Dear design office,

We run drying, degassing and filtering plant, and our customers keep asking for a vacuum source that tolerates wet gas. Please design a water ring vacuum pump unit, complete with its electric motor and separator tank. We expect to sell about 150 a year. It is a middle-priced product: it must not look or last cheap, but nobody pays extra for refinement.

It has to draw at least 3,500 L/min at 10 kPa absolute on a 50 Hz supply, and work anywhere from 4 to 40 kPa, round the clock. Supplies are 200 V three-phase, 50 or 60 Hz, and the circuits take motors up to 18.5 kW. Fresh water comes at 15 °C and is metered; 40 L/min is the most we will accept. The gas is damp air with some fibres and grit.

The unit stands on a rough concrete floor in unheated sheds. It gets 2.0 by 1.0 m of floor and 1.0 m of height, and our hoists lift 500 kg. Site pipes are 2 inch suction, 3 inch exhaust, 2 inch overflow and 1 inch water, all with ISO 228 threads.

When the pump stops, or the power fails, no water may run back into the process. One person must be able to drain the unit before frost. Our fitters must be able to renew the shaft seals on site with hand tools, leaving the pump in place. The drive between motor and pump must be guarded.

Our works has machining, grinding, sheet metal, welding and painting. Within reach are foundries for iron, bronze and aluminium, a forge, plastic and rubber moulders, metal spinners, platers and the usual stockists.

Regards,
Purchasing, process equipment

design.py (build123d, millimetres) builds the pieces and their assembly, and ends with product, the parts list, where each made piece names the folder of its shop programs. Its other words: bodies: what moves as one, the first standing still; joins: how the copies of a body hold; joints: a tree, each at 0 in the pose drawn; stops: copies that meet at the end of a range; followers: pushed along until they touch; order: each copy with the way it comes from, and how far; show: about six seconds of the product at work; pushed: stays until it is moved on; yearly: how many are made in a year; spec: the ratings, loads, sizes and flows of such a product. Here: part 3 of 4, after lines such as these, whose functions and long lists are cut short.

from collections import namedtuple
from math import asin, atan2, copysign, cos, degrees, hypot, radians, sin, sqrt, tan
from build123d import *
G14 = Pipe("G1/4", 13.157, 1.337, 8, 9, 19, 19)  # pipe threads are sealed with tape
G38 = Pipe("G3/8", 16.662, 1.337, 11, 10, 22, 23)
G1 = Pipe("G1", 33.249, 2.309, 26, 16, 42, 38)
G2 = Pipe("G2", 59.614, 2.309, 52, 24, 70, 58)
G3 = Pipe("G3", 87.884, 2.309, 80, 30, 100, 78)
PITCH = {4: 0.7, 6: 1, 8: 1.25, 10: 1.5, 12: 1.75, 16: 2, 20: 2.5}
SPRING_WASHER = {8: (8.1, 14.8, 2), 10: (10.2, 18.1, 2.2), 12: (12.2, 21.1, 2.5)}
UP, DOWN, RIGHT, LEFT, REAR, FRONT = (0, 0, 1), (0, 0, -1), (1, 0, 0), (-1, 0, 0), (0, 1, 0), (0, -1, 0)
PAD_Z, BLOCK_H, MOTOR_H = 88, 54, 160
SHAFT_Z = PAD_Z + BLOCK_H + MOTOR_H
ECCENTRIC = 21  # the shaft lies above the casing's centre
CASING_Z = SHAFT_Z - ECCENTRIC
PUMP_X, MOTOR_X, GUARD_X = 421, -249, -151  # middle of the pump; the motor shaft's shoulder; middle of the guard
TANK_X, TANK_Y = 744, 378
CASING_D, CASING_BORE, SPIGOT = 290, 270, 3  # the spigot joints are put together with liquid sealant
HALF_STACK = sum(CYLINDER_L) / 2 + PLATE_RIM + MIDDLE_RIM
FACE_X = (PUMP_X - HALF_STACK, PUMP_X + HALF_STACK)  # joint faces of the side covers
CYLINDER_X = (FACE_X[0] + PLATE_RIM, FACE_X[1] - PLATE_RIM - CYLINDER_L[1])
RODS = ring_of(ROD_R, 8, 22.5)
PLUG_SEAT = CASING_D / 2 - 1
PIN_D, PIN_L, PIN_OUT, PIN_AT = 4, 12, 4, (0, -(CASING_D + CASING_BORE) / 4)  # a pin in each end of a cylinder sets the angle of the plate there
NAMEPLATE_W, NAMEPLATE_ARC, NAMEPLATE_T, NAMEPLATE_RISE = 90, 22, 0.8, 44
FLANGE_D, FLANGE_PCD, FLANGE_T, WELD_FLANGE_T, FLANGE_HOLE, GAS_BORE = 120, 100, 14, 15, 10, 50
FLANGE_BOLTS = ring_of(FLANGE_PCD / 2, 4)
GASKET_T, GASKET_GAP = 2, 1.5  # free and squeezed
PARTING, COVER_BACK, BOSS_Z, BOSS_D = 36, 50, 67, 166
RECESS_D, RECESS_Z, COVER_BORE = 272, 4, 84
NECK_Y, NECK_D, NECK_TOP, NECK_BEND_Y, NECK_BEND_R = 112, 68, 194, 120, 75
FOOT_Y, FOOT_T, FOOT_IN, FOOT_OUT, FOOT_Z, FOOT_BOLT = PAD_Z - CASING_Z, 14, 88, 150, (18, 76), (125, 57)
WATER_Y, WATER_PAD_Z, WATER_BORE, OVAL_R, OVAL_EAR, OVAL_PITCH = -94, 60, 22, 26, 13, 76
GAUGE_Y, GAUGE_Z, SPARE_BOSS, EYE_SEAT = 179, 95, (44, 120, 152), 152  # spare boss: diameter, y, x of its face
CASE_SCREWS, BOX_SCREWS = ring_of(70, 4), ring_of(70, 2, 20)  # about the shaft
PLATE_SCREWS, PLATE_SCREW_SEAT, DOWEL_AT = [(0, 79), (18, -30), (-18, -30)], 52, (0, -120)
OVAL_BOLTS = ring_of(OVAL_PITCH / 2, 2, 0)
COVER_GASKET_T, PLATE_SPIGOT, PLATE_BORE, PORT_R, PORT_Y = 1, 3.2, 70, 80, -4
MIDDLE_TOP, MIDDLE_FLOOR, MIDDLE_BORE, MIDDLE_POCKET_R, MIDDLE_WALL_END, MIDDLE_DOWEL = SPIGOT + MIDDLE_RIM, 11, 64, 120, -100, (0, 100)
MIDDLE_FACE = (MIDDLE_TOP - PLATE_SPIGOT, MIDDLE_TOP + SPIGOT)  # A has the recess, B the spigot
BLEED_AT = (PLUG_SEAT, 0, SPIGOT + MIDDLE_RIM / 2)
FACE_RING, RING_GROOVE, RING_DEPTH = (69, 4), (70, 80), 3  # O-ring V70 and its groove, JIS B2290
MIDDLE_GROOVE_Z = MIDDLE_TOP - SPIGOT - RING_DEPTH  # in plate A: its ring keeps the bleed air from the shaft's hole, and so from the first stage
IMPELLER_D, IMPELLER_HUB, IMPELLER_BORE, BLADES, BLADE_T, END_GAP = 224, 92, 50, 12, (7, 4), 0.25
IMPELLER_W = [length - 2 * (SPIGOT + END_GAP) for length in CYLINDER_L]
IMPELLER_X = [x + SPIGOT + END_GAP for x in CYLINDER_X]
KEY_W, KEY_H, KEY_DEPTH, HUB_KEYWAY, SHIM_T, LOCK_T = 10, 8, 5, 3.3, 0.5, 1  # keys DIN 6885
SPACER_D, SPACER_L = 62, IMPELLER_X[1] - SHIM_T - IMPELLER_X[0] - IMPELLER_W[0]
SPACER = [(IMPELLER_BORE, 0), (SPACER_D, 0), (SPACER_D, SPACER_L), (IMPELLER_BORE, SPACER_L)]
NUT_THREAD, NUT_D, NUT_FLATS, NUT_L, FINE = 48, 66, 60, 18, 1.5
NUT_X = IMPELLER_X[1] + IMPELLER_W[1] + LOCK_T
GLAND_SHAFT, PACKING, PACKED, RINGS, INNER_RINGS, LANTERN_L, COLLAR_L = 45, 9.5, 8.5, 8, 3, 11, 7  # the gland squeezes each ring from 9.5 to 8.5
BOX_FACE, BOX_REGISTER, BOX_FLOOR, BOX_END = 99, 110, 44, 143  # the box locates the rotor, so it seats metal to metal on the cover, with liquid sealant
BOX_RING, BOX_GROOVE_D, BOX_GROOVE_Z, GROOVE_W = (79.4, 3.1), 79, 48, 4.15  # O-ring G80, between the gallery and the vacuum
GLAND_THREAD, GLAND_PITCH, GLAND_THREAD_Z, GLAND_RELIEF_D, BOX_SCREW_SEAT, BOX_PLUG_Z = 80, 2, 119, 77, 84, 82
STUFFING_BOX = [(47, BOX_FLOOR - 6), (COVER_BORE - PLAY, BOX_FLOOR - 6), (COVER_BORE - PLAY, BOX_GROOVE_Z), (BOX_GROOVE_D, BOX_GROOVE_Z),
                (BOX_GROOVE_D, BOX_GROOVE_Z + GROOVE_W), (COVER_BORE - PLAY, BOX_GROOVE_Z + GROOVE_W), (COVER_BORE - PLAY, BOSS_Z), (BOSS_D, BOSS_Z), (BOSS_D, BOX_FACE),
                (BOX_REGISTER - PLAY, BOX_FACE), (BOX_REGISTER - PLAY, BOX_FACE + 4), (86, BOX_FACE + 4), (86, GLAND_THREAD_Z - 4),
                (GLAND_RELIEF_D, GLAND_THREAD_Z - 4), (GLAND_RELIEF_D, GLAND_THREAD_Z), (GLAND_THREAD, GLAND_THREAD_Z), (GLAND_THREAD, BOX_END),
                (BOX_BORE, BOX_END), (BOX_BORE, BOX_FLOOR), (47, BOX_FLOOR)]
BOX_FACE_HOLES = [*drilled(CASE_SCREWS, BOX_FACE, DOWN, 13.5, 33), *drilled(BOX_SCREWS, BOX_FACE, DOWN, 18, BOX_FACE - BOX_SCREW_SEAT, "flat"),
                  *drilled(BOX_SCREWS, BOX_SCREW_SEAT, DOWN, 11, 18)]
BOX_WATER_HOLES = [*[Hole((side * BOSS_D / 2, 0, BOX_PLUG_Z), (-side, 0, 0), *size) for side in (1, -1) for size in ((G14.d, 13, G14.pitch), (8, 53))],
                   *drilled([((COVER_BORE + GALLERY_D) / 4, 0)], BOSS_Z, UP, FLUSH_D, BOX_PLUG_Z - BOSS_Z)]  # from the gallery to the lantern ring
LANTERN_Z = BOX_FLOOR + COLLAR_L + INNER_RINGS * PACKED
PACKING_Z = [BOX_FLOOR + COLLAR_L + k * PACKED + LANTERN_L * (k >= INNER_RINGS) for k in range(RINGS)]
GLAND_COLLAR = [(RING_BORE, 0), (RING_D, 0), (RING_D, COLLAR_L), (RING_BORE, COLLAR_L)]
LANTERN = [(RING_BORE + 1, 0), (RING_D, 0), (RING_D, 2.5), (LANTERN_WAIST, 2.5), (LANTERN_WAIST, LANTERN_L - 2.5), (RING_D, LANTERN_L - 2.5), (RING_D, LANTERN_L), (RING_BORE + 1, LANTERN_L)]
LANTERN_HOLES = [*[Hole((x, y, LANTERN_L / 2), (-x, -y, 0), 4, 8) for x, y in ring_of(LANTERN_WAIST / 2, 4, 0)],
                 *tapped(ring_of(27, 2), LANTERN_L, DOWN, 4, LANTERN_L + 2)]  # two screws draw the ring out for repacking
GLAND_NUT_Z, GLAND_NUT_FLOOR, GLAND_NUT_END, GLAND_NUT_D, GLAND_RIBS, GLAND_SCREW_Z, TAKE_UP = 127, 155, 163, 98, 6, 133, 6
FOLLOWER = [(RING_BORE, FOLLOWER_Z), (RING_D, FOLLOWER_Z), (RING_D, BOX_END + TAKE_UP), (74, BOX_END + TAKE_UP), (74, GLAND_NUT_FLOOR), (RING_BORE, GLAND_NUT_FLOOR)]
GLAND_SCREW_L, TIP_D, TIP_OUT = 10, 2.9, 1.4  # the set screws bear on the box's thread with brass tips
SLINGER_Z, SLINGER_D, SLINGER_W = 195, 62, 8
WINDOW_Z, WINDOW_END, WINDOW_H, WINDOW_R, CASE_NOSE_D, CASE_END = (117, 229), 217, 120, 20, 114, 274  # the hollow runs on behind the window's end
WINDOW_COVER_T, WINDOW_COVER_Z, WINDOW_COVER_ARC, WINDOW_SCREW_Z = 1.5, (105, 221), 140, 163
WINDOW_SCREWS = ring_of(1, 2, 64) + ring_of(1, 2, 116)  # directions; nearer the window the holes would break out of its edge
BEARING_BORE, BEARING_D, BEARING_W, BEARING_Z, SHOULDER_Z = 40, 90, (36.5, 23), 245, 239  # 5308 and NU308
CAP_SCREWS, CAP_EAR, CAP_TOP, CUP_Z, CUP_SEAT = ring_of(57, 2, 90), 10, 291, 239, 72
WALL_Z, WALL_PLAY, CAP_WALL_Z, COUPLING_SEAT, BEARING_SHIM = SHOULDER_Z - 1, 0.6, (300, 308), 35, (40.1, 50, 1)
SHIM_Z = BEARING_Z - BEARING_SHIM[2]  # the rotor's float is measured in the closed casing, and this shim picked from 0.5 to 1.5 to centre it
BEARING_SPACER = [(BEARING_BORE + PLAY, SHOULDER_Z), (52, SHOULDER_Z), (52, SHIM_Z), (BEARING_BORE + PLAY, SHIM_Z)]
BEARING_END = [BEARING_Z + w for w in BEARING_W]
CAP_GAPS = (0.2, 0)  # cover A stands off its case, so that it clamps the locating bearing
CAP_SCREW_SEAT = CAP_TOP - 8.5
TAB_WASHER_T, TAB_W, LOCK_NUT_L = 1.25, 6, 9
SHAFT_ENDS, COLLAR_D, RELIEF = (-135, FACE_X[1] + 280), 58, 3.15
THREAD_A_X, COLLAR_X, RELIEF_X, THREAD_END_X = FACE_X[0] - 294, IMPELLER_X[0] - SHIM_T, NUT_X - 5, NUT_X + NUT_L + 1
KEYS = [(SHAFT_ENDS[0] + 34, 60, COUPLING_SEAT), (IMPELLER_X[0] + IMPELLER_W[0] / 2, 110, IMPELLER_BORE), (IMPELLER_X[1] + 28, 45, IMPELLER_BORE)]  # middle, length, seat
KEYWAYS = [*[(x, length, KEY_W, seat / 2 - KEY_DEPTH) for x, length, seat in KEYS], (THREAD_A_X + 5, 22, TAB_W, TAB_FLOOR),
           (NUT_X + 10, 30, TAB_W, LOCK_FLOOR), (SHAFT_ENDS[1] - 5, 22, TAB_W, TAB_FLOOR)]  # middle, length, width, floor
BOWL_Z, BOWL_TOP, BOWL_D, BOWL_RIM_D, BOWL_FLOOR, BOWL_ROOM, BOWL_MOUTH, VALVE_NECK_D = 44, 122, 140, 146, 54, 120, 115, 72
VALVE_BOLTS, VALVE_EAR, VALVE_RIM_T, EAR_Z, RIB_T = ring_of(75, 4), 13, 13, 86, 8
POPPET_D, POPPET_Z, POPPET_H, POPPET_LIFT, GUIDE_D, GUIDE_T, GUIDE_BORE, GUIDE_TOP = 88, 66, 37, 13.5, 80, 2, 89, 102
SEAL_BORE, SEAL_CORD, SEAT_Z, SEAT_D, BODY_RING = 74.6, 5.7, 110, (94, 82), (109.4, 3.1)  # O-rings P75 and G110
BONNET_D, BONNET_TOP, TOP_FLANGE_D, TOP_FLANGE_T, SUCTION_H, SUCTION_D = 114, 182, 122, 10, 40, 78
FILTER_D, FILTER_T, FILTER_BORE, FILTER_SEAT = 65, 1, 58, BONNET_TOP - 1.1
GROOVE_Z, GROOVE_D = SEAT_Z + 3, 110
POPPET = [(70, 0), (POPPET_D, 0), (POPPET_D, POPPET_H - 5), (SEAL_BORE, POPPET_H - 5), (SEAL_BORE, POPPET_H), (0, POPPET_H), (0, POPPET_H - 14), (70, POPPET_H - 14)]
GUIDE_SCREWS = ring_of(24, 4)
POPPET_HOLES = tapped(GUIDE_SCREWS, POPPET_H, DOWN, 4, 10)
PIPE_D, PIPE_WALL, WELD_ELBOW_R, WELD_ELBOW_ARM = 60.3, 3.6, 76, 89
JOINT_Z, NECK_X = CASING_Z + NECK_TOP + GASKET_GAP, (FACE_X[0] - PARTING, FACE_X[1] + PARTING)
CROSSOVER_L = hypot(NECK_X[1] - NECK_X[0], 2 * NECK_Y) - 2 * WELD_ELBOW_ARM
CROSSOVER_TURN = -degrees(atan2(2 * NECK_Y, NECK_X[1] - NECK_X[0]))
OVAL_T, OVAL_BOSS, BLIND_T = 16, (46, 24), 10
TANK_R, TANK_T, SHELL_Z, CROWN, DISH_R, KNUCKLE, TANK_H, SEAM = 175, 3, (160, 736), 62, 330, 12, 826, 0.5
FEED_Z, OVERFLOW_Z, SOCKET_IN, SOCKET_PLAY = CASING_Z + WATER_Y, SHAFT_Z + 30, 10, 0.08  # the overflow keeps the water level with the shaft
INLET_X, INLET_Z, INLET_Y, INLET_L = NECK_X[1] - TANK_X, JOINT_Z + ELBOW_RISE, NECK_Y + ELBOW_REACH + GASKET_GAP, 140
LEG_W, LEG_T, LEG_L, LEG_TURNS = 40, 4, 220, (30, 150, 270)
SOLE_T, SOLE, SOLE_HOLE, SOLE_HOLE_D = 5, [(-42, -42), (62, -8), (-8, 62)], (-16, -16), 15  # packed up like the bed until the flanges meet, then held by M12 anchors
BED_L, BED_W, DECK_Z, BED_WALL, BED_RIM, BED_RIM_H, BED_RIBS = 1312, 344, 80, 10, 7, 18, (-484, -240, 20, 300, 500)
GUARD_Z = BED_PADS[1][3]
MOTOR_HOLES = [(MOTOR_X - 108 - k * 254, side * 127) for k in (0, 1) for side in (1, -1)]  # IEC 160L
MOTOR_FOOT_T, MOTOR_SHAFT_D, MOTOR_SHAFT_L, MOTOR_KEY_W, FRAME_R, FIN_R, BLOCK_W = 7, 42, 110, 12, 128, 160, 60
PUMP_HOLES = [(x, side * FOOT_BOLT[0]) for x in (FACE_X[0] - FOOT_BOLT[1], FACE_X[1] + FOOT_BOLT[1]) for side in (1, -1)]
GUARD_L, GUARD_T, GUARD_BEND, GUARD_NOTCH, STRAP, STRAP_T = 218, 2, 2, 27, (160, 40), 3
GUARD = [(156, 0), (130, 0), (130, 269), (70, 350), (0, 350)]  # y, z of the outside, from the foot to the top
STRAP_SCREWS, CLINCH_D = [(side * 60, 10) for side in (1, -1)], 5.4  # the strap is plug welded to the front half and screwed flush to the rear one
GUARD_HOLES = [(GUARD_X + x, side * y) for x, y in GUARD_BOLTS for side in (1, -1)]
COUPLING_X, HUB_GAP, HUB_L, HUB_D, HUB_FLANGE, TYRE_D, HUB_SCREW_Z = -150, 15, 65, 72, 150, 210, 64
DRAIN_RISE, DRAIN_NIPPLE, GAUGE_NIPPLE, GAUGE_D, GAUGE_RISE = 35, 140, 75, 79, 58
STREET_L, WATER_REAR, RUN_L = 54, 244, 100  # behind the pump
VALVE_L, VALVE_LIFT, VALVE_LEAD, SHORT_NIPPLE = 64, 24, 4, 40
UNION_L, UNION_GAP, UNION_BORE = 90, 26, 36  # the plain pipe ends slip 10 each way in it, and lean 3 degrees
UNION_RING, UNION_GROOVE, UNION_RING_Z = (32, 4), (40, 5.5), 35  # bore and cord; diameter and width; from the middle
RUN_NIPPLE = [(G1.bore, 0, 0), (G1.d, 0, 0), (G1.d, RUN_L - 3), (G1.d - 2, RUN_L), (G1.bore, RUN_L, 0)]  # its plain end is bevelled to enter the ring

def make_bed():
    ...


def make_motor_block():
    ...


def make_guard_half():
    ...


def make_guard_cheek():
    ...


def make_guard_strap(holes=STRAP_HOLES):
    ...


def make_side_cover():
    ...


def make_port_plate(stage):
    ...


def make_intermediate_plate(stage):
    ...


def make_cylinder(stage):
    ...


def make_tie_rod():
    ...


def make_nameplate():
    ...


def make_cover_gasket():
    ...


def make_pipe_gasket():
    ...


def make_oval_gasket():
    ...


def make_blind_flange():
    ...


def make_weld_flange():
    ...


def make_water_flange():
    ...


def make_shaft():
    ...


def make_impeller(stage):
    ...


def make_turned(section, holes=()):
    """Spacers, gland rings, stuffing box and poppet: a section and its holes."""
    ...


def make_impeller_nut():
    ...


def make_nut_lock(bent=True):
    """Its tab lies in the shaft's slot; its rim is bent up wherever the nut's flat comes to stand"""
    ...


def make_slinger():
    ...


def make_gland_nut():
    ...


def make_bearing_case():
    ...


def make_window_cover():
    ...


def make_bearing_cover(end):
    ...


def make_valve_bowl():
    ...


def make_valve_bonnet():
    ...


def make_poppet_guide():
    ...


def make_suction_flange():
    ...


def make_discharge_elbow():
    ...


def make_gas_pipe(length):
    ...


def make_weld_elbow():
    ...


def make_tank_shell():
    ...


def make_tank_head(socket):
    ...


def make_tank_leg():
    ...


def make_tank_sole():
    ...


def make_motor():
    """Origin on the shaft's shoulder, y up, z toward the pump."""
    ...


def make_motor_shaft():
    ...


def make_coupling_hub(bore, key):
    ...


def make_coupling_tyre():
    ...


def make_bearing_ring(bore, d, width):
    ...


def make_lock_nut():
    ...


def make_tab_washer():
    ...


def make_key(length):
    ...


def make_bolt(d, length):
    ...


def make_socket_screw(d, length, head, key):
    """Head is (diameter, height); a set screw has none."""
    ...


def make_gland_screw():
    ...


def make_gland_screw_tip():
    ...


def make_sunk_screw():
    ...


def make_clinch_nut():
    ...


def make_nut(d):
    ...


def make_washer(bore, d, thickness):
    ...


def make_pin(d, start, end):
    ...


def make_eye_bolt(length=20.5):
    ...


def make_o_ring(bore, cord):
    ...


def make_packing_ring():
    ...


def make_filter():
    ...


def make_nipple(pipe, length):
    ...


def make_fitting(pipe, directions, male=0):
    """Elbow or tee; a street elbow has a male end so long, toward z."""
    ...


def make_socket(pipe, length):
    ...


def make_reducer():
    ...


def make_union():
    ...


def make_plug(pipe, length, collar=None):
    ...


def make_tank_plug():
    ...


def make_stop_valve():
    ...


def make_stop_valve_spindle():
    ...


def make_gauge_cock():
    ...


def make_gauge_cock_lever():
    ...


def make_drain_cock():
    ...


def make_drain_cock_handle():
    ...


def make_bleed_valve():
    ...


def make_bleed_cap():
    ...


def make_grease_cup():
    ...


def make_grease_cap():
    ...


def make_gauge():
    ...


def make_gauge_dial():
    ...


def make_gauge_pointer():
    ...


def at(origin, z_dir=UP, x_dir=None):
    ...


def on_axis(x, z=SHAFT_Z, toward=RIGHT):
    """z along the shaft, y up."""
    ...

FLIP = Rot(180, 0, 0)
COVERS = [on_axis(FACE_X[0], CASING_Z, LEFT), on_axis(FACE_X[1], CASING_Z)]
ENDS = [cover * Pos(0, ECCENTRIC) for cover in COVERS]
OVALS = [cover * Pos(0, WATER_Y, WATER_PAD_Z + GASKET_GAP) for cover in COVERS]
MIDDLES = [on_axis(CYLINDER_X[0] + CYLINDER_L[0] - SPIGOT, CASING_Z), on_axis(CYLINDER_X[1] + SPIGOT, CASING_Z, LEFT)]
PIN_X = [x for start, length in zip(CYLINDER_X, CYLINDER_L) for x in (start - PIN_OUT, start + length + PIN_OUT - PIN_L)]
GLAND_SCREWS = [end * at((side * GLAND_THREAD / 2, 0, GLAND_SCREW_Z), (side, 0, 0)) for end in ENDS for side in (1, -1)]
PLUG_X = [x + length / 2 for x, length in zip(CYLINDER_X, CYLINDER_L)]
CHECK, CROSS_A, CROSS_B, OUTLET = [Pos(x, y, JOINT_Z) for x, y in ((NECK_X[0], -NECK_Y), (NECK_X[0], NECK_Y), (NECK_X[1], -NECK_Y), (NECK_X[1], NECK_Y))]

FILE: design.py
INLET, TANK = at((NECK_X[1], INLET_Y, INLET_Z), REAR, RIGHT), Pos(TANK_X, TANK_Y)
JOINTS = [(CHECK * FLIP * Pos(0, 0, GASKET_GAP), FLANGE_T, FLANGE_T), (CROSS_A, WELD_FLANGE_T, FLANGE_T), (CROSS_B, WELD_FLANGE_T, FLANGE_T),
          (OUTLET, FLANGE_T, FLANGE_T), (INLET * FLIP * Pos(0, 0, GASKET_GAP), FLANGE_T, WELD_FLANGE_T)]  # place, flange under the heads, flange under the nuts
NUT_SEATS = [face * Pos(x, y, -GASKET_GAP - under) * FLIP for face, _, under in JOINTS for x, y in FLANGE_BOLTS]
ROD_SEATS = [cover * Pos(x, y, PARTING) for cover in COVERS for x, y in RODS]
LEG_R = sqrt(TANK_R**2 - (LEG_W - LEG_T) ** 2 / 2) + (LEG_W + LEG_T) / sqrt(2)
LEGS = [TANK * Rot(0, 0, turn) * Pos(LEG_R, 0) * Rot(0, 0, 135) for turn in LEG_TURNS]
GUARDS = [Pos(GUARD_X, 0, GUARD_Z) * Rot(0, 0, turn) for turn in (0, 180)]
HUBS = [on_axis(COUPLING_X), on_axis(COUPLING_X, toward=LEFT)]
HUB_SCREWS = [hub * at((0, 0, HUB_SCREW_Z), REAR) for hub in HUBS]
SQUEEZE = (GASKET_T + GASKET_GAP) / 2
GAUGE_NIPPLE_X = FACE_X[0] - GAUGE_Z + G14.engage - GAUGE_NIPPLE
GAUGE_FOOT = Pos(GAUGE_NIPPLE_X + G14.engage - G14.arm, -NECK_Y, CASING_Z + GAUGE_Y)
COCK_AT = GAUGE_FOOT * Pos(0, 0, G14.arm + 17)
GAUGE_AT = COCK_AT * Pos(0, 0, 45)
DRAIN_Z, DRAIN_Y = CASING_Z - CASING_BORE / 2 - 1 - DRAIN_RISE, G38.engage - G38.arm
DRAIN_COCKS = [at((x, DRAIN_Y - DRAIN_NIPPLE - 16, DRAIN_Z), FRONT, RIGHT) for x in PLUG_X]
WATER_X, REACH = FACE_X[0] - WATER_PAD_Z - GASKET_GAP - OVAL_BOSS[1] + G1.engage - STREET_L, G1.arm - G1.engage
VALVE_STEP = REACH + SHORT_NIPPLE - G1.engage + VALVE_L / 2  # from a fitting's centre to that of the valve next to it
UNION_X = WATER_X + REACH + RUN_L + UNION_GAP / 2
TEE_X = UNION_X + UNION_GAP / 2 + RUN_L - G1.engage + VALVE_L / 2 + VALVE_STEP
STOP_VALVES = [Pos(TEE_X - VALVE_STEP, WATER_REAR, FEED_Z), Pos(TEE_X, TANK_Y + VALVE_STEP, FEED_Z) * Rot(0, 0, 90)]
FEED_SOCKET_L, EXHAUST_L, OVERFLOW_L = 45, 40, 40
FEED_SOCKET_X = TEE_X + REACH + SHORT_NIPPLE - G1.engage
DRAIN_SOCKET_Z = SHELL_Z[0] - CROWN + TANK_T + 2 - FEED_SOCKET_L
CUPS = [end * Pos(0, CUP_SEAT, CUP_Z) * Rot(-90, 0, 0) for end in ENDS]
BLEED = MIDDLES[1] * at(BLEED_AT, RIGHT, DOWN)
BLEED_CAP = BLEED * at((0, 7, 26), REAR)
POPPET_AT = CHECK * Pos(0, 0, POPPET_Z)

if __name__ == "__main__":
    cover, block, tie_rod, key = make_side_cover(), make_motor_block(), make_tie_rod(), [make_key(k[1]) for k in KEYS]
    guard_half, cheek, leg, sole = make_guard_half(), make_guard_cheek(), make_tank_leg(), make_tank_sole()
    box, case, gland_nut, slinger = make_turned(STUFFING_BOX, BOX_FACE_HOLES + BOX_WATER_HOLES), make_bearing_case(), make_gland_nut(), make_slinger()

    collar, lantern, follower, spacer = make_turned(GLAND_COLLAR), make_turned(LANTERN, LANTERN_HOLES), make_turned(FOLLOWER), make_turned(BEARING_SPACER)
    cover_gasket, box_seal, oval_gasket, pipe_gasket = make_cover_gasket(), make_o_ring(*BOX_RING), make_oval_gasket(), make_pipe_gasket()
    weld_flange, weld_elbow, packing, union_ring = make_weld_flange(), make_weld_elbow(), make_packing_ring(), make_o_ring(*UNION_RING)
    bolt = {size: make_bolt(*size) for size in ((8, 16), (8, 25), (8, 40), (10, 25), (10, 30), (12, 35))}
    nut, spring = {d: make_nut(d) for d in (8, 12, 16)}, {d: make_washer(*size) for d, size in SPRING_WASHER.items()}
    screw = {(d, length): make_socket_screw(d, length, (head, d), socket) for d, length, head, socket in ((6, 12, 10, 5), (8, 20, 13, 6), (8, 60, 13, 6), (10, 30, 16, 8), (12, 65, 18, 10))}
    guide_screw, gland_screw, strap_screw, clinch_nut = make_socket_screw(4, 10, (7, 4), 3), make_gland_screw(), make_sunk_screw(), make_clinch_nut()
    screw_tip, pin, bearing_shim, window_cover = make_gland_screw_tip(), make_pin(PIN_D, 0, PIN_L), make_washer(*BEARING_SHIM), make_window_cover()
    washer, shim, dowel, stud, eye = make_washer(17, 30, 3), make_washer(IMPELLER_BORE, SPACER_D, SHIM_T), make_pin(8, 0, 18), make_pin(12, -110, 0), make_eye_bolt()
    lock_nut, tab_washer, cup, cup_cap = make_lock_nut(), make_tab_washer(), make_grease_cup(), make_grease_cap()
    small_plug, fill_plug, plug_ring = make_plug(G14, G14.engage), make_plug(G38, G38.engage, (22, 3)), make_washer(17, 21, 1.5)
    drain_elbow, drain_nipple, drain_socket = make_fitting(G38, [RIGHT], DRAIN_RISE), make_nipple(G38, DRAIN_NIPPLE), make_socket(G38, 26)
    drain_cock, drain_handle, stop_valve, spindle = make_drain_cock(), make_drain_cock_handle(), make_stop_valve(), make_stop_valve_spindle()
    water_elbow, short_nipple, run_nipple, feed_socket = make_fitting(G1, [RIGHT, UP]), make_nipple(G1, SHORT_NIPPLE), make_turned(RUN_NIPPLE), make_socket(G1, FEED_SOCKET_L)
    assembly = Compound(children=[
        Location() * make_bed(),  # Bed-1
        *[Pos(x, y, PAD_Z) * block for x, y in MOTOR_HOLES],  # Motor block
        *[Pos(x, y, PAD_Z + 94) * stud for x, y in MOTOR_HOLES],  # Motor stud
        on_axis(MOTOR_X) * make_motor(),  # Motor-1
        on_axis(MOTOR_X) * make_motor_shaft(),  # Motor shaft-1
        *[Pos(x, y, PAD_Z + BLOCK_H + MOTOR_FOOT_T) * spring[12] for x, y in MOTOR_HOLES],  # Spring washer M12
        *[Pos(x, y, PAD_Z + BLOCK_H + MOTOR_FOOT_T + SPRING_WASHER[12][2]) * nut[12] for x, y in MOTOR_HOLES],  # Motor nut
        HUBS[0] * make_coupling_hub(COUPLING_SEAT, KEY_W),  # Pump hub-1
        HUBS[1] * make_coupling_hub(MOTOR_SHAFT_D, MOTOR_KEY_W),  # Motor hub-1
        HUBS[0] * make_coupling_tyre(),  # Coupling tyre-1
        HUB_SCREWS[0] * Pos(0, 0, COUPLING_SEAT / 2 + KEY_H - KEY_DEPTH + 25) * make_socket_screw(8, 25, None, 4),  # Pump hub screw-1
        HUB_SCREWS[1] * Pos(0, 0, MOTOR_SHAFT_D / 2 + KEY_H - KEY_DEPTH + 20) * make_socket_screw(8, 20, None, 4),  # Motor hub screw-1
        *[place * Pos(0, 0, HUB_D / 2) * nut[8] for place in HUB_SCREWS],  # Hub nut
        *[place * guard_half for place in GUARDS],  # Guard half
        *[place * Location(Plane.YZ.offset(x)) * cheek for place in GUARDS for x in (-GUARD_L / 2, GUARD_L / 2 - GUARD_T)],  # Guard cheek
        GUARDS[0] * Pos(0, 0, GUARD[4][1]) * make_guard_strap(),  # Guard strap-1

        *[GUARDS[0] * Pos(x, y, GUARD[4][1] - GUARD_T) * FLIP * clinch_nut for x, y in STRAP_SCREWS],  # Strap nut
        *[GUARDS[0] * Pos(x, y, GUARD[4][1] + STRAP_T) * strap_screw for x, y in STRAP_SCREWS],  # Strap screw
        *[Pos(x, y, GUARD_Z + GUARD_T + SPRING_WASHER[8][2]) * bolt[8, 16] for x, y in GUARD_HOLES],  # Guard bolt
        *[place * cover for place in COVERS],  # Side cover
        *[Pos(x, y, PAD_Z + FOOT_T) * spring[12] for x, y in PUMP_HOLES],  # Spring washer M12
        *[Pos(x, y, PAD_Z + FOOT_T + SPRING_WASHER[12][2]) * bolt[12, 35] for x, y in PUMP_HOLES],  # Foot bolt
        *[place * at((0, EYE_SEAT, PARTING), REAR, UP) * eye for place in COVERS],  # Eye bolt
        *[place * Pos(0, 0, (PLATE_SPIGOT + RECESS_Z - COVER_GASKET_T) / 2) * cover_gasket for place in COVERS],  # Cover gasket
        *[place * Pos(*DOWEL_AT, RECESS_Z - 8) * dowel for place in COVERS],  # Dowel
        MIDDLES[0] * Pos(*MIDDLE_DOWEL, MIDDLE_FACE[0] - 9) * dowel,  # Dowel
        COVERS[0] * make_port_plate(0),  # Port plate A-1
        COVERS[1] * make_port_plate(1),  # Port plate B-1
        *[place * Pos(x, y, PLATE_SCREW_SEAT) * screw[8, 60] for place in COVERS for x, y in PLATE_SCREWS],  # Plate screw
        on_axis(CYLINDER_X[0], CASING_Z) * make_cylinder(0),  # First cylinder-1
        on_axis(CYLINDER_X[1], CASING_Z) * make_cylinder(1),  # Second cylinder-1
        *[on_axis(x, CASING_Z) * Pos(*PIN_AT) * pin for x in PIN_X],  # Cylinder pin
        MIDDLES[0] * Pos(0, ECCENTRIC, MIDDLE_GROOVE_Z + RING_DEPTH / 2) * make_o_ring(*FACE_RING),  # Plate seal-1
        MIDDLES[0] * make_intermediate_plate(0),  # Intermediate plate A-1
        MIDDLES[1] * make_intermediate_plate(1),  # Intermediate plate B-1
        on_axis(PLUG_X[0], CASING_Z) * Rot(0, 0, 180 - NAMEPLATE_RISE - NAMEPLATE_ARC / 2) * make_nameplate(),  # Nameplate-1
        *[COVERS[0] * Pos(x, y, -HALF_STACK) * tie_rod for x, y in RODS],  # Tie rod
        *[seat * washer for seat in ROD_SEATS],  # Rod washer
        *[seat * Pos(0, 0, 3) * nut[16] for seat in ROD_SEATS],  # Rod nut
        on_axis(0) * make_shaft(),  # Shaft-1
        at((KEYS[0][0], 0, SHAFT_Z + KEYWAYS[0][3])) * key[0],  # Coupling key-1
        at((KEYS[1][0], 0, SHAFT_Z + KEYWAYS[1][3])) * key[1],  # First key-1
        at((KEYS[2][0], 0, SHAFT_Z + KEYWAYS[2][3])) * key[2],  # Second key-1
        *[on_axis(x - SHIM_T) * shim for x in IMPELLER_X],  # Shim
        on_axis(IMPELLER_X[0]) * Rot(0, 0, 90) * make_impeller(0),  # First impeller-1
        on_axis(IMPELLER_X[1]) * Rot(0, 0, 90) * make_impeller(1),  # Second impeller-1
        on_axis(IMPELLER_X[0] + IMPELLER_W[0]) * make_turned(SPACER),  # Impeller spacer-1
        on_axis(NUT_X - LOCK_T) * make_nut_lock(),  # Nut lock-1
        on_axis(NUT_X) * make_impeller_nut(),  # Impeller nut-1
        *[end * Pos(0, 0, BOX_GROOVE_Z + GROOVE_W / 2) * box_seal for end in ENDS],  # Box seal
        *[end * box for end in ENDS],  # Stuffing box
        *[end * Pos(x, y, BOX_SCREW_SEAT) * screw[10, 30] for end in ENDS for x, y in BOX_SCREWS],  # Box screw
        *[end * at((side * (BOSS_D / 2 - 1), 0, BOX_PLUG_Z), (side, 0, 0)) * small_plug for end in ENDS for side in (1, -1)],  # Taper plug
        COVERS[1] * Pos(NECK_Y, GAUGE_Y, GAUGE_Z) * small_plug,  # Taper plug
        *[end * Pos(0, 0, BOX_FLOOR) * collar for end in ENDS],  # Gland collar
        *[end * Pos(0, 0, z) * packing for end in ENDS for z in PACKING_Z],  # Packing ring
        *[end * Pos(0, 0, LANTERN_Z) * lantern for end in ENDS],  # Lantern ring
        *[end * follower for end in ENDS],  # Gland follower
        *[end * gland_nut for end in ENDS],  # Gland nut
        *[place * gland_screw for place in GLAND_SCREWS],  # Gland screw
        *[place * screw_tip for place in GLAND_SCREWS],  # Gland screw tip
        *[end * Pos(0, 0, SLINGER_Z) * slinger for end in ENDS],  # Slinger
        *[end * case for end in ENDS],  # Bearing case
        *[end * Pos(x, y, WINDOW_Z[0]) * screw[12, 65] for end in ENDS for x, y in CASE_SCREWS],  # Case screw
        *[end * Rot(0, 0, turn - WINDOW_COVER_ARC / 2) * window_cover for end in ENDS for turn in (0, 180)],  # Window cover
        *[end * at((x * (BOSS_D / 2 + WINDOW_COVER_T), y * (BOSS_D / 2 + WINDOW_COVER_T), WINDOW_SCREW_Z), (x, y, 0)) * screw[6, 12] for end in ENDS for x, y in WINDOW_SCREWS],  # Window screw
        *[end * spacer for end in ENDS],  # Bearing spacer
        *[end * Pos(0, 0, SHIM_Z) * bearing_shim for end in ENDS],  # Bearing shim
        ENDS[0] * Pos(0, 0, BEARING_Z) * make_bearing_ring(BEARING_BORE, 58, BEARING_W[0]),  # Ball bearing inner-1
        ENDS[0] * Pos(0, 0, BEARING_Z) * make_bearing_ring(58.1, BEARING_D, BEARING_W[0]),  # Ball bearing outer-1
        ENDS[1] * Pos(0, 0, BEARING_Z) * make_bearing_ring(BEARING_BORE, 54, BEARING_W[1]),  # Roller bearing inner-1
        ENDS[1] * Pos(0, 0, BEARING_Z) * make_bearing_ring(54.1, BEARING_D, BEARING_W[1]),  # Roller bearing outer-1
        *[end * Pos(0, 0, z) * tab_washer for end, z in zip(ENDS, BEARING_END)],  # Tab washer
        ENDS[0] * Pos(0, 0, BEARING_END[0] + TAB_WASHER_T) * lock_nut,  # Bearing nut A-1
        ENDS[1] * Pos(0, 0, BEARING_END[1] + TAB_WASHER_T) * lock_nut,  # Bearing nut B-1
        ENDS[0] * Pos(0, 0, CAP_GAPS[0]) * make_bearing_cover(0),  # Bearing cover A-1
        ENDS[1] * make_bearing_cover(1),  # Bearing cover B-1
        *[end * Pos(x, y, CAP_SCREW_SEAT + gap) * screw[8, 20] for end, gap in zip(ENDS, CAP_GAPS) for x, y in CAP_SCREWS],  # Cover screw
        *[place * cup for place in CUPS],  # Grease cup
        *[place * cup_cap for place in CUPS],  # Grease cap
        *[Pos(x, 0, CASING_Z + PLUG_SEAT) * plug_ring for x in PLUG_X],  # Plug ring
        *[Pos(x, 0, CASING_Z + PLUG_SEAT + 1.5) * fill_plug for x in PLUG_X],  # Filling plug
        BLEED * make_bleed_valve(),  # Bleed valve-1
        BLEED_CAP * make_bleed_cap(),  # Bleed cap-1
        *[at((x, 0, DRAIN_Z), UP, FRONT) * drain_elbow for x in PLUG_X],  # Drain elbow
        *[at((x, DRAIN_Y, DRAIN_Z), FRONT) * drain_nipple for x in PLUG_X],  # Drain nipple
        *[place * FLIP * drain_socket for place in DRAIN_COCKS],  # Drain socket
        *[place * drain_cock for place in DRAIN_COCKS],  # Drain cock
        *[place * drain_handle for place in DRAIN_COCKS],  # Drain handle
        *[face * Pos(0, 0, -SQUEEZE) * pipe_gasket for face, *_ in JOINTS],  # Pipe gasket
        *[face * Pos(x, y, under) * bolt[8, 40] for face, under, _ in JOINTS for x, y in FLANGE_BOLTS],  # Flange bolt
        *[seat * spring[8] for seat in NUT_SEATS],  # Spring washer M8
        *[seat * Pos(0, 0, SPRING_WASHER[8][2]) * nut[8] for seat in NUT_SEATS],  # Flange nut
        CHECK * make_valve_bowl(),  # Valve bowl-1

        POPPET_AT * make_turned(POPPET, POPPET_HOLES),  # Poppet-1
        POPPET_AT * Pos(0, 0, POPPET_H - 2.5) * make_o_ring(SEAL_BORE, SEAL_CORD),  # Poppet seal-1
        POPPET_AT * Pos(0, 0, POPPET_H) * make_poppet_guide(),  # Poppet guide-1
        *[POPPET_AT * Pos(x, y, POPPET_H + GUIDE_T) * guide_screw for x, y in GUIDE_SCREWS],  # Guide screw
        CHECK * Pos(0, 0, GROOVE_Z + GROOVE_W / 2) * make_o_ring(*BODY_RING),  # Bonnet seal-1
        CHECK * make_valve_bonnet(),  # Valve bonnet-1
        *[CHECK * Pos(x, y, BOWL_TOP + VALVE_RIM_T) * spring[10] for x, y in VALVE_BOLTS],  # Spring washer M10
        *[CHECK * Pos(x, y, BOWL_TOP + VALVE_RIM_T + SPRING_WASHER[10][2]) * bolt[10, 30] for x, y in VALVE_BOLTS],  # Bonnet bolt
        CHECK * Pos(0, 0, FILTER_SEAT) * make_filter(),  # Filter-1
        CHECK * Pos(0, 0, BONNET_TOP - RING_DEPTH / 2) * make_o_ring(*FACE_RING),  # Suction seal-1
        CHECK * Pos(0, 0, BONNET_TOP) * make_suction_flange(),  # Suction flange-1
        *[CHECK * Pos(x, y, BONNET_TOP + TOP_FLANGE_T) * spring[8] for x, y in FLANGE_BOLTS],  # Spring washer M8
        *[CHECK * Pos(x, y, BONNET_TOP + TOP_FLANGE_T + SPRING_WASHER[8][2]) * bolt[8, 25] for x, y in FLANGE_BOLTS],  # Suction bolt
        *[Pos(x, y, GUARD_Z + GUARD_T) * spring[8] for x, y in GUARD_HOLES],  # Spring washer M8
        at((GAUGE_NIPPLE_X, -NECK_Y, CASING_Z + GAUGE_Y), RIGHT) * make_nipple(G14, GAUGE_NIPPLE),  # Gauge nipple-1
        GAUGE_FOOT * make_fitting(G14, [RIGHT, UP]),  # Gauge elbow-1
        COCK_AT * make_gauge_cock(),  # Gauge cock-1
        COCK_AT * make_gauge_cock_lever(),  # Gauge cock lever-1
        COCK_AT * Pos(0, 0, 17) * make_reducer(),  # Reducer-1
        GAUGE_AT * make_gauge(),  # Gauge-1
        GAUGE_AT * make_gauge_dial(),  # Gauge dial-1
        GAUGE_AT * make_gauge_pointer(),  # Gauge pointer-1
        *[place * weld_flange for place in (CROSS_A, CROSS_B, INLET)],  # Weld flange
        *[place * Pos(0, 0, WELD_FLANGE_T) * Rot(0, 0, CROSSOVER_TURN + turn) * weld_elbow for place, turn in ((CROSS_A, -90), (CROSS_B, 90))],  # Weld elbow
        CROSS_A * Rot(0, 0, CROSSOVER_TURN) * at((WELD_ELBOW_ARM, 0, WELD_FLANGE_T + WELD_ELBOW_ARM), RIGHT) * make_gas_pipe(CROSSOVER_L),  # Crossover pipe-1
        OUTLET * make_discharge_elbow(),  # Discharge elbow-1
        TANK * make_tank_shell(),  # Tank shell-1
        TANK * Pos(0, 0, SHELL_Z[1]) * make_tank_head(G3),  # Top head-1
        TANK * Pos(0, 0, SHELL_Z[0]) * FLIP * make_tank_head(G1),  # Bottom head-1
        INLET * Pos(0, 0, WELD_FLANGE_T) * make_gas_pipe(INLET_L),  # Tank inlet-1
        TANK * Pos(0, 0, TANK_H - EXHAUST_L) * make_socket(G3, EXHAUST_L),  # Exhaust socket-1
        TANK * at((0, TANK_R - SOCKET_IN, OVERFLOW_Z), REAR) * make_socket(G2, OVERFLOW_L),  # Overflow socket-1

        at((FEED_SOCKET_X, TANK_Y, FEED_Z), RIGHT) * feed_socket,  # Tank socket
        TANK * Pos(0, 0, DRAIN_SOCKET_Z) * feed_socket,  # Tank socket
        TANK * Pos(0, 0, DRAIN_SOCKET_Z) * FLIP * make_tank_plug(),  # Tank plug-1
        *[place * Pos(0, 0, SOLE_T) * leg for place in LEGS],  # Tank leg
        *[place * sole for place in LEGS],  # Tank sole
        *[place * Pos(0, 0, -SQUEEZE) * oval_gasket for place in OVALS],  # Oval gasket
        OVALS[0] * make_water_flange(),  # Water flange-1
        OVALS[1] * make_blind_flange(),  # Blind flange-1
        *[place * Pos(x, y, z) * spring[10] for place, z in zip(OVALS, (OVAL_T, BLIND_T)) for x, y in OVAL_BOLTS],  # Spring washer M10
        *[OVALS[0] * Pos(x, y, OVAL_T + SPRING_WASHER[10][2]) * bolt[10, 30] for x, y in OVAL_BOLTS],  # Water flange bolt
        *[OVALS[1] * Pos(x, y, BLIND_T + SPRING_WASHER[10][2]) * bolt[10, 25] for x, y in OVAL_BOLTS],  # Blind flange bolt
        at((WATER_X, 0, FEED_Z), RIGHT, REAR) * make_fitting(G1, [RIGHT], STREET_L),  # Street elbow-1
        at((WATER_X, REACH, FEED_Z), REAR) * make_nipple(G1, WATER_REAR - 2 * REACH),  # Long nipple-1
        at((WATER_X, WATER_REAR, FEED_Z), FRONT, RIGHT) * water_elbow,  # Water elbow
        at((TEE_X, WATER_REAR, FEED_Z), REAR, LEFT) * water_elbow,  # Water elbow
        *[at((UNION_X - side * (UNION_GAP / 2 + RUN_L), WATER_REAR, FEED_Z), (side, 0, 0)) * run_nipple for side in (1, -1)],  # Run nipple
        at((UNION_X, WATER_REAR, FEED_Z), RIGHT) * make_union(),  # Union-1
        *[at((UNION_X + side * UNION_RING_Z, WATER_REAR, FEED_Z), (side, 0, 0)) * union_ring for side in (-1, 1)],  # Union ring
        *[place * stop_valve for place in STOP_VALVES],  # Stop valve
        *[place * spindle for place in STOP_VALVES],  # Handwheel
        *[at((TEE_X, y, FEED_Z), toward) * Pos(0, 0, REACH) * short_nipple for y, toward in ((WATER_REAR, LEFT), (TANK_Y, REAR), (TANK_Y, RIGHT))],  # Short nipple
        at((TEE_X, WATER_REAR + REACH, FEED_Z), REAR) * make_nipple(G1, TANK_Y - WATER_REAR - 2 * REACH),  # Tee nipple-1
        Pos(TEE_X, TANK_Y, FEED_Z) * make_fitting(G1, [RIGHT, REAR, FRONT]),  # Tee-1
    ])


PAINT, MOTOR_PAINT, IRON, STEEL, BRONZE, STAINLESS, NBR = "#74777a paint", "#909396 paint", "cast iron", "mild steel S235", "phosphor bronze", "stainless steel 304", "rubber NBR"
MOTOR_NAME, COUPLING_NAME = "three-phase foot motor 160L B3, 15 kW, 4 poles, 200 V, IP44", "rubber tyre coupling 210, 300 N m, bores 35 and 42"
BALL_BEARING, ROLLER_BEARING = "double-row angular ball bearing 5308, 40 x 90 x 36.5", "cylindrical roller bearing NU308, 40 x 90 x 23"
GAUGE_NAME, GLAND_SCREW_NAME = "vacuum gauge 75, -1 to 0 bar, G3/8 below", "set screw with brass tip M6 x 10, socket 3"
UNION_NAME = "compression slip coupling for 1 inch steel pipe, with NBR rings"
BLEED_NAME = "air bleed needle valve G1/4, angled, with non-return ball"  # the ball lets air in and no water out under a shallow vacuum


def made(material, finish, *names, **more):
    return {name: {"folder": name.lower().replace(" ", "_"), "material": material, "finish": finish, **more} for name in names}


def bought(name, material, finish, *threads, **more):
    return {"bought": name, "material": material, "finish": finish, **({"threads": list(threads)} if threads else {}), **more}


def thread(male, d, pitch, start, end, along=UP, origin=(0, 0, 0)):
    return {"male": male, "d": d, "pitch": pitch, "from": list(Vector(origin) + Vector(along) * start), "to": list(Vector(origin) + Vector(along) * end)}


def male(pipe, tip, along=UP):
    """A pipe thread that ends in a tip so far along."""
    return thread(True, pipe.d, pipe.pitch, tip - pipe.engage, tip, along)


def female(pipe, mouth, along=UP):
    return thread(False, pipe.d, pipe.pitch, mouth - pipe.engage, mouth, along)


def nipple(pipe, length, finish=PAINT):
    return bought(f"barrel nipple {pipe.name} x {length:.0f}", "galvanised steel", finish, male(pipe, 0, DOWN), male(pipe, length))


def fitting(kind, pipe, directions, *more):
    return bought(f"malleable {kind} {pipe.name}", "galvanised malleable iron", PAINT, *[female(pipe, pipe.arm, d) for d in directions], *more)


def socket(pipe, length):
    return bought(f"steel socket {pipe.name} x {length}", STEEL, PAINT, thread(False, pipe.d, pipe.pitch, 0, length))


def copies(name, first, last=None):
    return [f"{name}-{k}" for k in range(first, (last or first) + 1)]


def put(names, side=UP, travel=60):
    return {"put": [n if n[-1].isdigit() or n[0] == "@" else n + "-1" for n in ([names] if isinstance(names, str) else names)], "from": side, "travel": travel}


def group(name, *steps):
    return {"group": name, "steps": list(steps)}


def cover_steps(k, plate, outward, inward):
    """A side cover with its port plate and stuffing box."""
    return [put(f"Side cover-{k}"), put(f"Dowel-{k}", inward), put(f"Cover gasket-{k}", inward), put(plate, inward), put(copies("Plate screw", 3 * k - 2, 3 * k), outward, 110),
            group(f"box {k}", put(f"Stuffing box-{k}"), put(f"Box seal-{k}", inward)), put(f"@box {k}", outward, 90), put(copies("Box screw", 2 * k - 1, 2 * k), outward, 100),
            put(f"Taper plug-{(1, 4)[k - 1]}", FRONT, 20), put(f"Taper plug-{(2, 3)[k - 1]}", REAR, 20), put(f"Eye bolt-{k}"), put(f"Oval gasket-{k}", outward)]


def pinned(name, k):
    return group(name.lower(), put(name), put(f"Cylinder pin-{2 * k - 1}", LEFT, 20), put(f"Cylinder pin-{2 * k}", RIGHT, 20))


def end_steps(k, bearing, letter, outward):
    """Gland, bearing case and bearing go on over the shaft's end."""
    rings = copies("Packing ring", RINGS * (k - 1) + 1, RINGS * k)
    over_shaft = [f"Gland collar-{k}", *rings[:INNER_RINGS], f"Lantern ring-{k}", *rings[INNER_RINGS:], f"Gland follower-{k}", f"Gland nut-{k}"]
    screws = [{"put": [f"Case screw-{4 * k - 3 + n}"], "path": [[66 * outward[0], 0, 0], [0, 60 * outward[0] * side, 0]]} for n, side in enumerate((1, -1, -1, 1))]
    return [*[put(name, outward, 400) for name in over_shaft],
            *[put([f"Gland screw-{n}", f"Gland screw tip-{n}"], side, 20) for n, side in (((1, 4)[k - 1], FRONT), ((2, 3)[k - 1], REAR))],
            put(f"Slinger-{k}", outward, 250), put(f"Bearing case-{k}", outward, 320), *screws, put(f"Bearing spacer-{k}", outward, 200), put(f"Bearing shim-{k}", outward, 200),
            put([f"{bearing} inner", f"{bearing} outer"], outward, 200), *[put(name, outward, 160) for name in (f"Tab washer-{k}", f"Bearing nut {letter}", f"Bearing cover {letter}")],
            put(copies("Cover screw", 2 * k - 1, 2 * k), outward), put([f"Grease cup-{k}", f"Grease cap-{k}"]),
            *[put(f"Window cover-{n}", side, 100) for n, side in (((1, 4)[k - 1], FRONT), ((2, 3)[k - 1], REAR))],
            *[put(f"Window screw-{4 * k - 3 + n}", (0, outward[0] * x, y), 40) for n, (x, y) in enumerate(WINDOW_SCREWS)]]


def moved_in(copy, *moves):
    return {"put": [copy], "path": [list(Vector(direction) * length) for direction, length in moves]}


def bolt_steps(k, heads, out, nuts_aside=RIGHT, nuts_out=None):
    """The bolts of one flange joint, then washers and nuts: each comes in from the side, then along its hole."""
    face, steps = JOINTS[k - 1][0], []
    for name, along, aside, away in (("Flange bolt", 40.2, RIGHT, out), *[(name, -11.5, nuts_aside, nuts_out or out) for name in ("Spring washer M8", "Flange nut")]):
        for copy, place in zip(copies(name, 4 * k - 3, 4 * k), FLANGE_BOLTS):
            offset = (face * Pos(*place)).position - face.position
            steps.append(moved_in(copy, (heads, along + 2.5 * (name == "Flange nut")), (aside, copysign(55, offset.dot(Vector(aside)))), (away, 200)))
    return steps


def foot_steps(name, first, rise):
    return [moved_in(copy, (UP, rise), (side, 120)) for copy, side in zip(copies(name, first, first + 3), (REAR, FRONT) * 2)]


def joint(name, kind, place, axis, **more):
    return {"name": name, "type": kind, "on": "frame", "moves": name, "at": list(place.position), "axis": axis, **more}


GLANDS = [(1, "first", LEFT), (2, "second", RIGHT)]
LEG_COPIES = list(zip(copies("Tank leg", 1, 3), copies("Tank sole", 1, 3)))
product = {
    "name": "Two-stage water ring vacuum pump unit",
    "yearly": 150,
    "pieces": {
        **made(IRON, PAINT, "Bed", threads=[thread(False, 12, PITCH[12], DECK_Z - BED_WALL, PAD_Z, UP, (x, y, 0)) for x, y in MOTOR_HOLES]),
        **made(IRON, PAINT, "Side cover", "First cylinder", "Second cylinder", "Port plate A", "Port plate B", "Intermediate plate A", "Intermediate plate B",
               "Bearing case", "Bearing cover A", "Bearing cover B", "Valve bowl", "Valve bonnet", "Suction flange", "Discharge elbow", "Water flange"),
        **made(IRON, PAINT, "Stuffing box", threads=[thread(True, GLAND_THREAD, GLAND_PITCH, GLAND_THREAD_Z, BOX_END)]),
        **made(IRON, PAINT, "Gland nut", threads=[thread(False, GLAND_THREAD, GLAND_PITCH, GLAND_NUT_Z, GLAND_NUT_FLOOR - 4)]),
        **made(STEEL, PAINT, "Motor block", "Guard half", "Guard cheek", "Guard strap", "Tie rod", "Weld flange", "Crossover pipe", "Blind flange",
               "Tank shell", "Top head", "Bottom head", "Tank inlet", "Tank leg", "Tank sole"),
        **made(STEEL, "steel", "Bearing spacer"),
        **made(BRONZE, "bronze", "First impeller", "Second impeller", "Gland collar", "Lantern ring", "Gland follower"),
        **made(STAINLESS, "stainless steel", "Impeller spacer", "Poppet guide", "Window cover"),
        **made(STAINLESS, "stainless steel", "Nut lock", set=True),
        **made(STAINLESS, "stainless steel", "Impeller nut", threads=[thread(False, NUT_THREAD, FINE, 0, NUT_L)]),
        **made("stainless steel 420", "stainless steel", "Shaft", threads=[thread(True, NUT_THREAD, FINE, RELIEF_X + RELIEF, THREAD_END_X)]),
        **made(NBR, "black rubber", "Cover gasket", "Oval gasket", "Pipe gasket", "Slinger"),
        **made("acetal (POM)", "white plastic", "Poppet"),
        **made("aluminium 5052-H32", "aluminium", "Nameplate"),
        **{name: {"bought": size, "finish": PAINT} for name, size in {
            "Guard bolt": "ISO4017 M8x16", "Foot bolt": "ISO4017 M12x35", "Flange bolt": "ISO4017 M8x40", "Bonnet bolt": "ISO4017 M10x30", "Suction bolt": "ISO4017 M8x25",
            "Water flange bolt": "ISO4017 M10x30", "Blind flange bolt": "ISO4017 M10x25", "Rod washer": "ISO7089 M16", "Rod nut": "ISO4032 M16", "Flange nut": "ISO4032 M8",
            "Case screw": "ISO4762 M12x65", "Cover screw": "ISO4762 M8x20", "Strap screw": "ISO10642 M4x8"}.items()},
        **{name: {"bought": size} for name, size in {
            "Motor stud": "ROD M12x110", "Motor nut": "ISO4032 M12", "Pump hub screw": "ISO4026 M8x25", "Motor hub screw": "ISO4026 M8x20", "Hub nut": "ISO4032 M8",
            "Strap nut": "CLINCH M4", "Box screw": "ISO4762 M10x30"}.items()},
        **{name: {"bought": size, "material": STAINLESS} for name, size in {"Plate screw": "ISO4762 M8x60", "Guide screw": "ISO4762 M4x10", "Window screw": "ISO4762 M6x12", "Dowel": "ISO2338 8x18", "Cylinder pin": "ISO2338 4x12"}.items()},
        **{name: {"bought": f"ORING {bore}x{cord}", "material": rubber} for name, (bore, cord, rubber) in {
            "Poppet seal": (SEAL_BORE, SEAL_CORD, "rubber FKM"), "Bonnet seal": (*BODY_RING, NBR), "Suction seal": (*FACE_RING, NBR),
            "Plate seal": (*FACE_RING, NBR), "Box seal": (*BOX_RING, "rubber FKM")}.items()},
        **{f"Spring washer M{d}": bought(f"spring lock washer M{d}, DIN 127 B, {a} x {b} x {t}", "zinc steel", "zinc steel") for d, (a, b, t) in SPRING_WASHER.items()},
        **{name: bought(f"parallel key DIN6885 A 10 x 8 x {k[1]}", "stainless steel 316", "bright steel") for name, k in zip(("Coupling key", "First key", "Second key"), KEYS)},
        "Motor": bought(MOTOR_NAME, "steel", MOTOR_PAINT, grams=125000),  # wired on site, with earth, from a fused starter with an overload relay
        "Motor shaft": bought(MOTOR_NAME, "steel C45", "steel"),

        **{name: bought(COUPLING_NAME, IRON, "blackened steel", thread(False, 8, PITCH[8], d / 2 + HUB_KEYWAY, HUB_D / 2, REAR, (0, 0, HUB_SCREW_Z)))
           for name, d in (("Pump hub", COUPLING_SEAT), ("Motor hub", MOTOR_SHAFT_D))},
        "Coupling tyre": bought(COUPLING_NAME, "rubber NR", "black rubber"),
        **{f"{name} {ring}": bought(size, "bearing steel 100Cr6", "steel") for name, size in (("Ball bearing", BALL_BEARING), ("Roller bearing", ROLLER_BEARING)) for ring in ("inner", "outer")},
        "Bearing nut A": bought("lock nut ANL08, M40x1.5 left-hand", "steel C45", "steel", thread(False, BEARING_BORE, FINE, 0, LOCK_NUT_L)),
        "Bearing nut B": bought("lock nut AN08, M40x1.5", "steel C45", "steel", thread(False, BEARING_BORE, FINE, 0, LOCK_NUT_L)),
        "Tab washer": bought("tab washer AW08", "steel DC01", "steel"),
        "Shim": bought("shim ring DIN988 50 x 62 x 0.5", STAINLESS, "stainless steel"),
        "Bearing shim": bought("shim ring 40 x 50 x 1, steel, DIN 988", "steel strip, cold rolled", "steel"),
        "Gland screw": bought(GLAND_SCREW_NAME, "steel, 45H", "black steel", thread(True, 6, PITCH[6], TIP_OUT, GLAND_SCREW_L)),
        "Gland screw tip": bought(GLAND_SCREW_NAME, "brass", "brass"),
        "Packing ring": bought("braided PTFE-graphite gland packing, 9.5 square", "graphite felt", "black felt"),
        "Eye bolt": bought("eye bolt DIN580 M12, 340 kg, steel C15E, zinc-plated", "forged steel C15E", PAINT, thread(True, 12, PITCH[12], -20.5, 0)),
        "Filter": bought("suction strainer basket 50A, wire mesh", STAINLESS, "stainless steel"),
        "Grease cup": bought("grease cup 32, G1/4", "steel", "zinc steel", male(G14, G14.engage, DOWN)),
        "Grease cap": bought("grease cup 32, G1/4", "steel", "zinc steel"),
        "Taper plug": bought("taper screw plug DIN906 R1/4", "zinc steel", PAINT, male(G14, G14.engage, DOWN)),
        "Filling plug": bought("collared screw plug G3/8, short", "zinc steel", PAINT, male(G38, G38.engage, DOWN)),
        "Tank plug": bought("hexagon head taper plug R1, 36 across flats", "zinc steel", PAINT, male(G1, G1.engage, DOWN)),
        "Plug ring": bought("sealing ring DIN7603 A 17 x 21 x 1.5", "copper", "copper"),
        "Bleed valve": bought(BLEED_NAME, "brass", "black paint", male(G14, G14.engage, DOWN)),
        "Bleed cap": bought(BLEED_NAME, "brass", "nickel"),
        "Drain elbow": fitting("street elbow", G38, [RIGHT], male(G38, DRAIN_RISE)),
        "Drain nipple": nipple(G38, DRAIN_NIPPLE),
        "Drain socket": socket(G38, 26),
        "Drain cock": bought("drain cock G3/8 with cross handle", "brass", "nickel", male(G38, G38.engage, DOWN)),
        "Drain handle": bought("drain cock G3/8 with cross handle", "brass", "nickel"),
        "Gauge nipple": nipple(G14, GAUGE_NIPPLE),
        "Gauge elbow": fitting("elbow", G14, [RIGHT, UP]),
        "Gauge cock": bought("mini ball valve G1/4, male ends, lever", "brass", "nickel", male(G14, 26), male(G14, 26, DOWN)),
        "Gauge cock lever": bought("mini ball valve G1/4, male ends, lever", "brass", "black paint"),
        "Reducer": bought("malleable reducing socket G3/8 x G1/4", "galvanised malleable iron", "zinc steel", female(G14, 0, DOWN), female(G38, 28)),
        "Gauge": bought(GAUGE_NAME, "brass", "black paint", male(G38, G38.engage, DOWN), grams=250),
        "Gauge dial": bought(GAUGE_NAME, "aluminium", "white paint"),
        "Gauge pointer": bought(GAUGE_NAME, "aluminium", "black paint"),
        "Weld elbow": bought("butt-weld elbow 90, 60.3 x 3.6, long radius with tangents", STEEL, PAINT),
        "Exhaust socket": socket(G3, EXHAUST_L),
        "Overflow socket": socket(G2, OVERFLOW_L),
        "Tank socket": socket(G1, FEED_SOCKET_L),
        "Street elbow": fitting("street elbow", G1, [RIGHT], male(G1, STREET_L)),
        "Water elbow": fitting("elbow", G1, [RIGHT, UP]),
        "Tee": fitting("tee", G1, [RIGHT, REAR, FRONT]),
        "Long nipple": nipple(G1, WATER_REAR - 2 * REACH),
        "Tee nipple": nipple(G1, TANK_Y - WATER_REAR - 2 * REACH),
        "Short nipple": nipple(G1, SHORT_NIPPLE),
        "Run nipple": bought(f"single-ended nipple G1 x {RUN_L}", "galvanised steel", PAINT, male(G1, 0, DOWN)),
        "Union": bought(UNION_NAME, "galvanised malleable iron", PAINT),
        "Union ring": bought(UNION_NAME, NBR, "black rubber"),
        "Stop valve": bought("stop valve G1 with handwheel", "brass", "brass", female(G1, VALVE_L / 2, RIGHT), female(G1, VALVE_L / 2, LEFT)),
        "Handwheel": bought("stop valve G1 with handwheel", "brass", PAINT),
    },
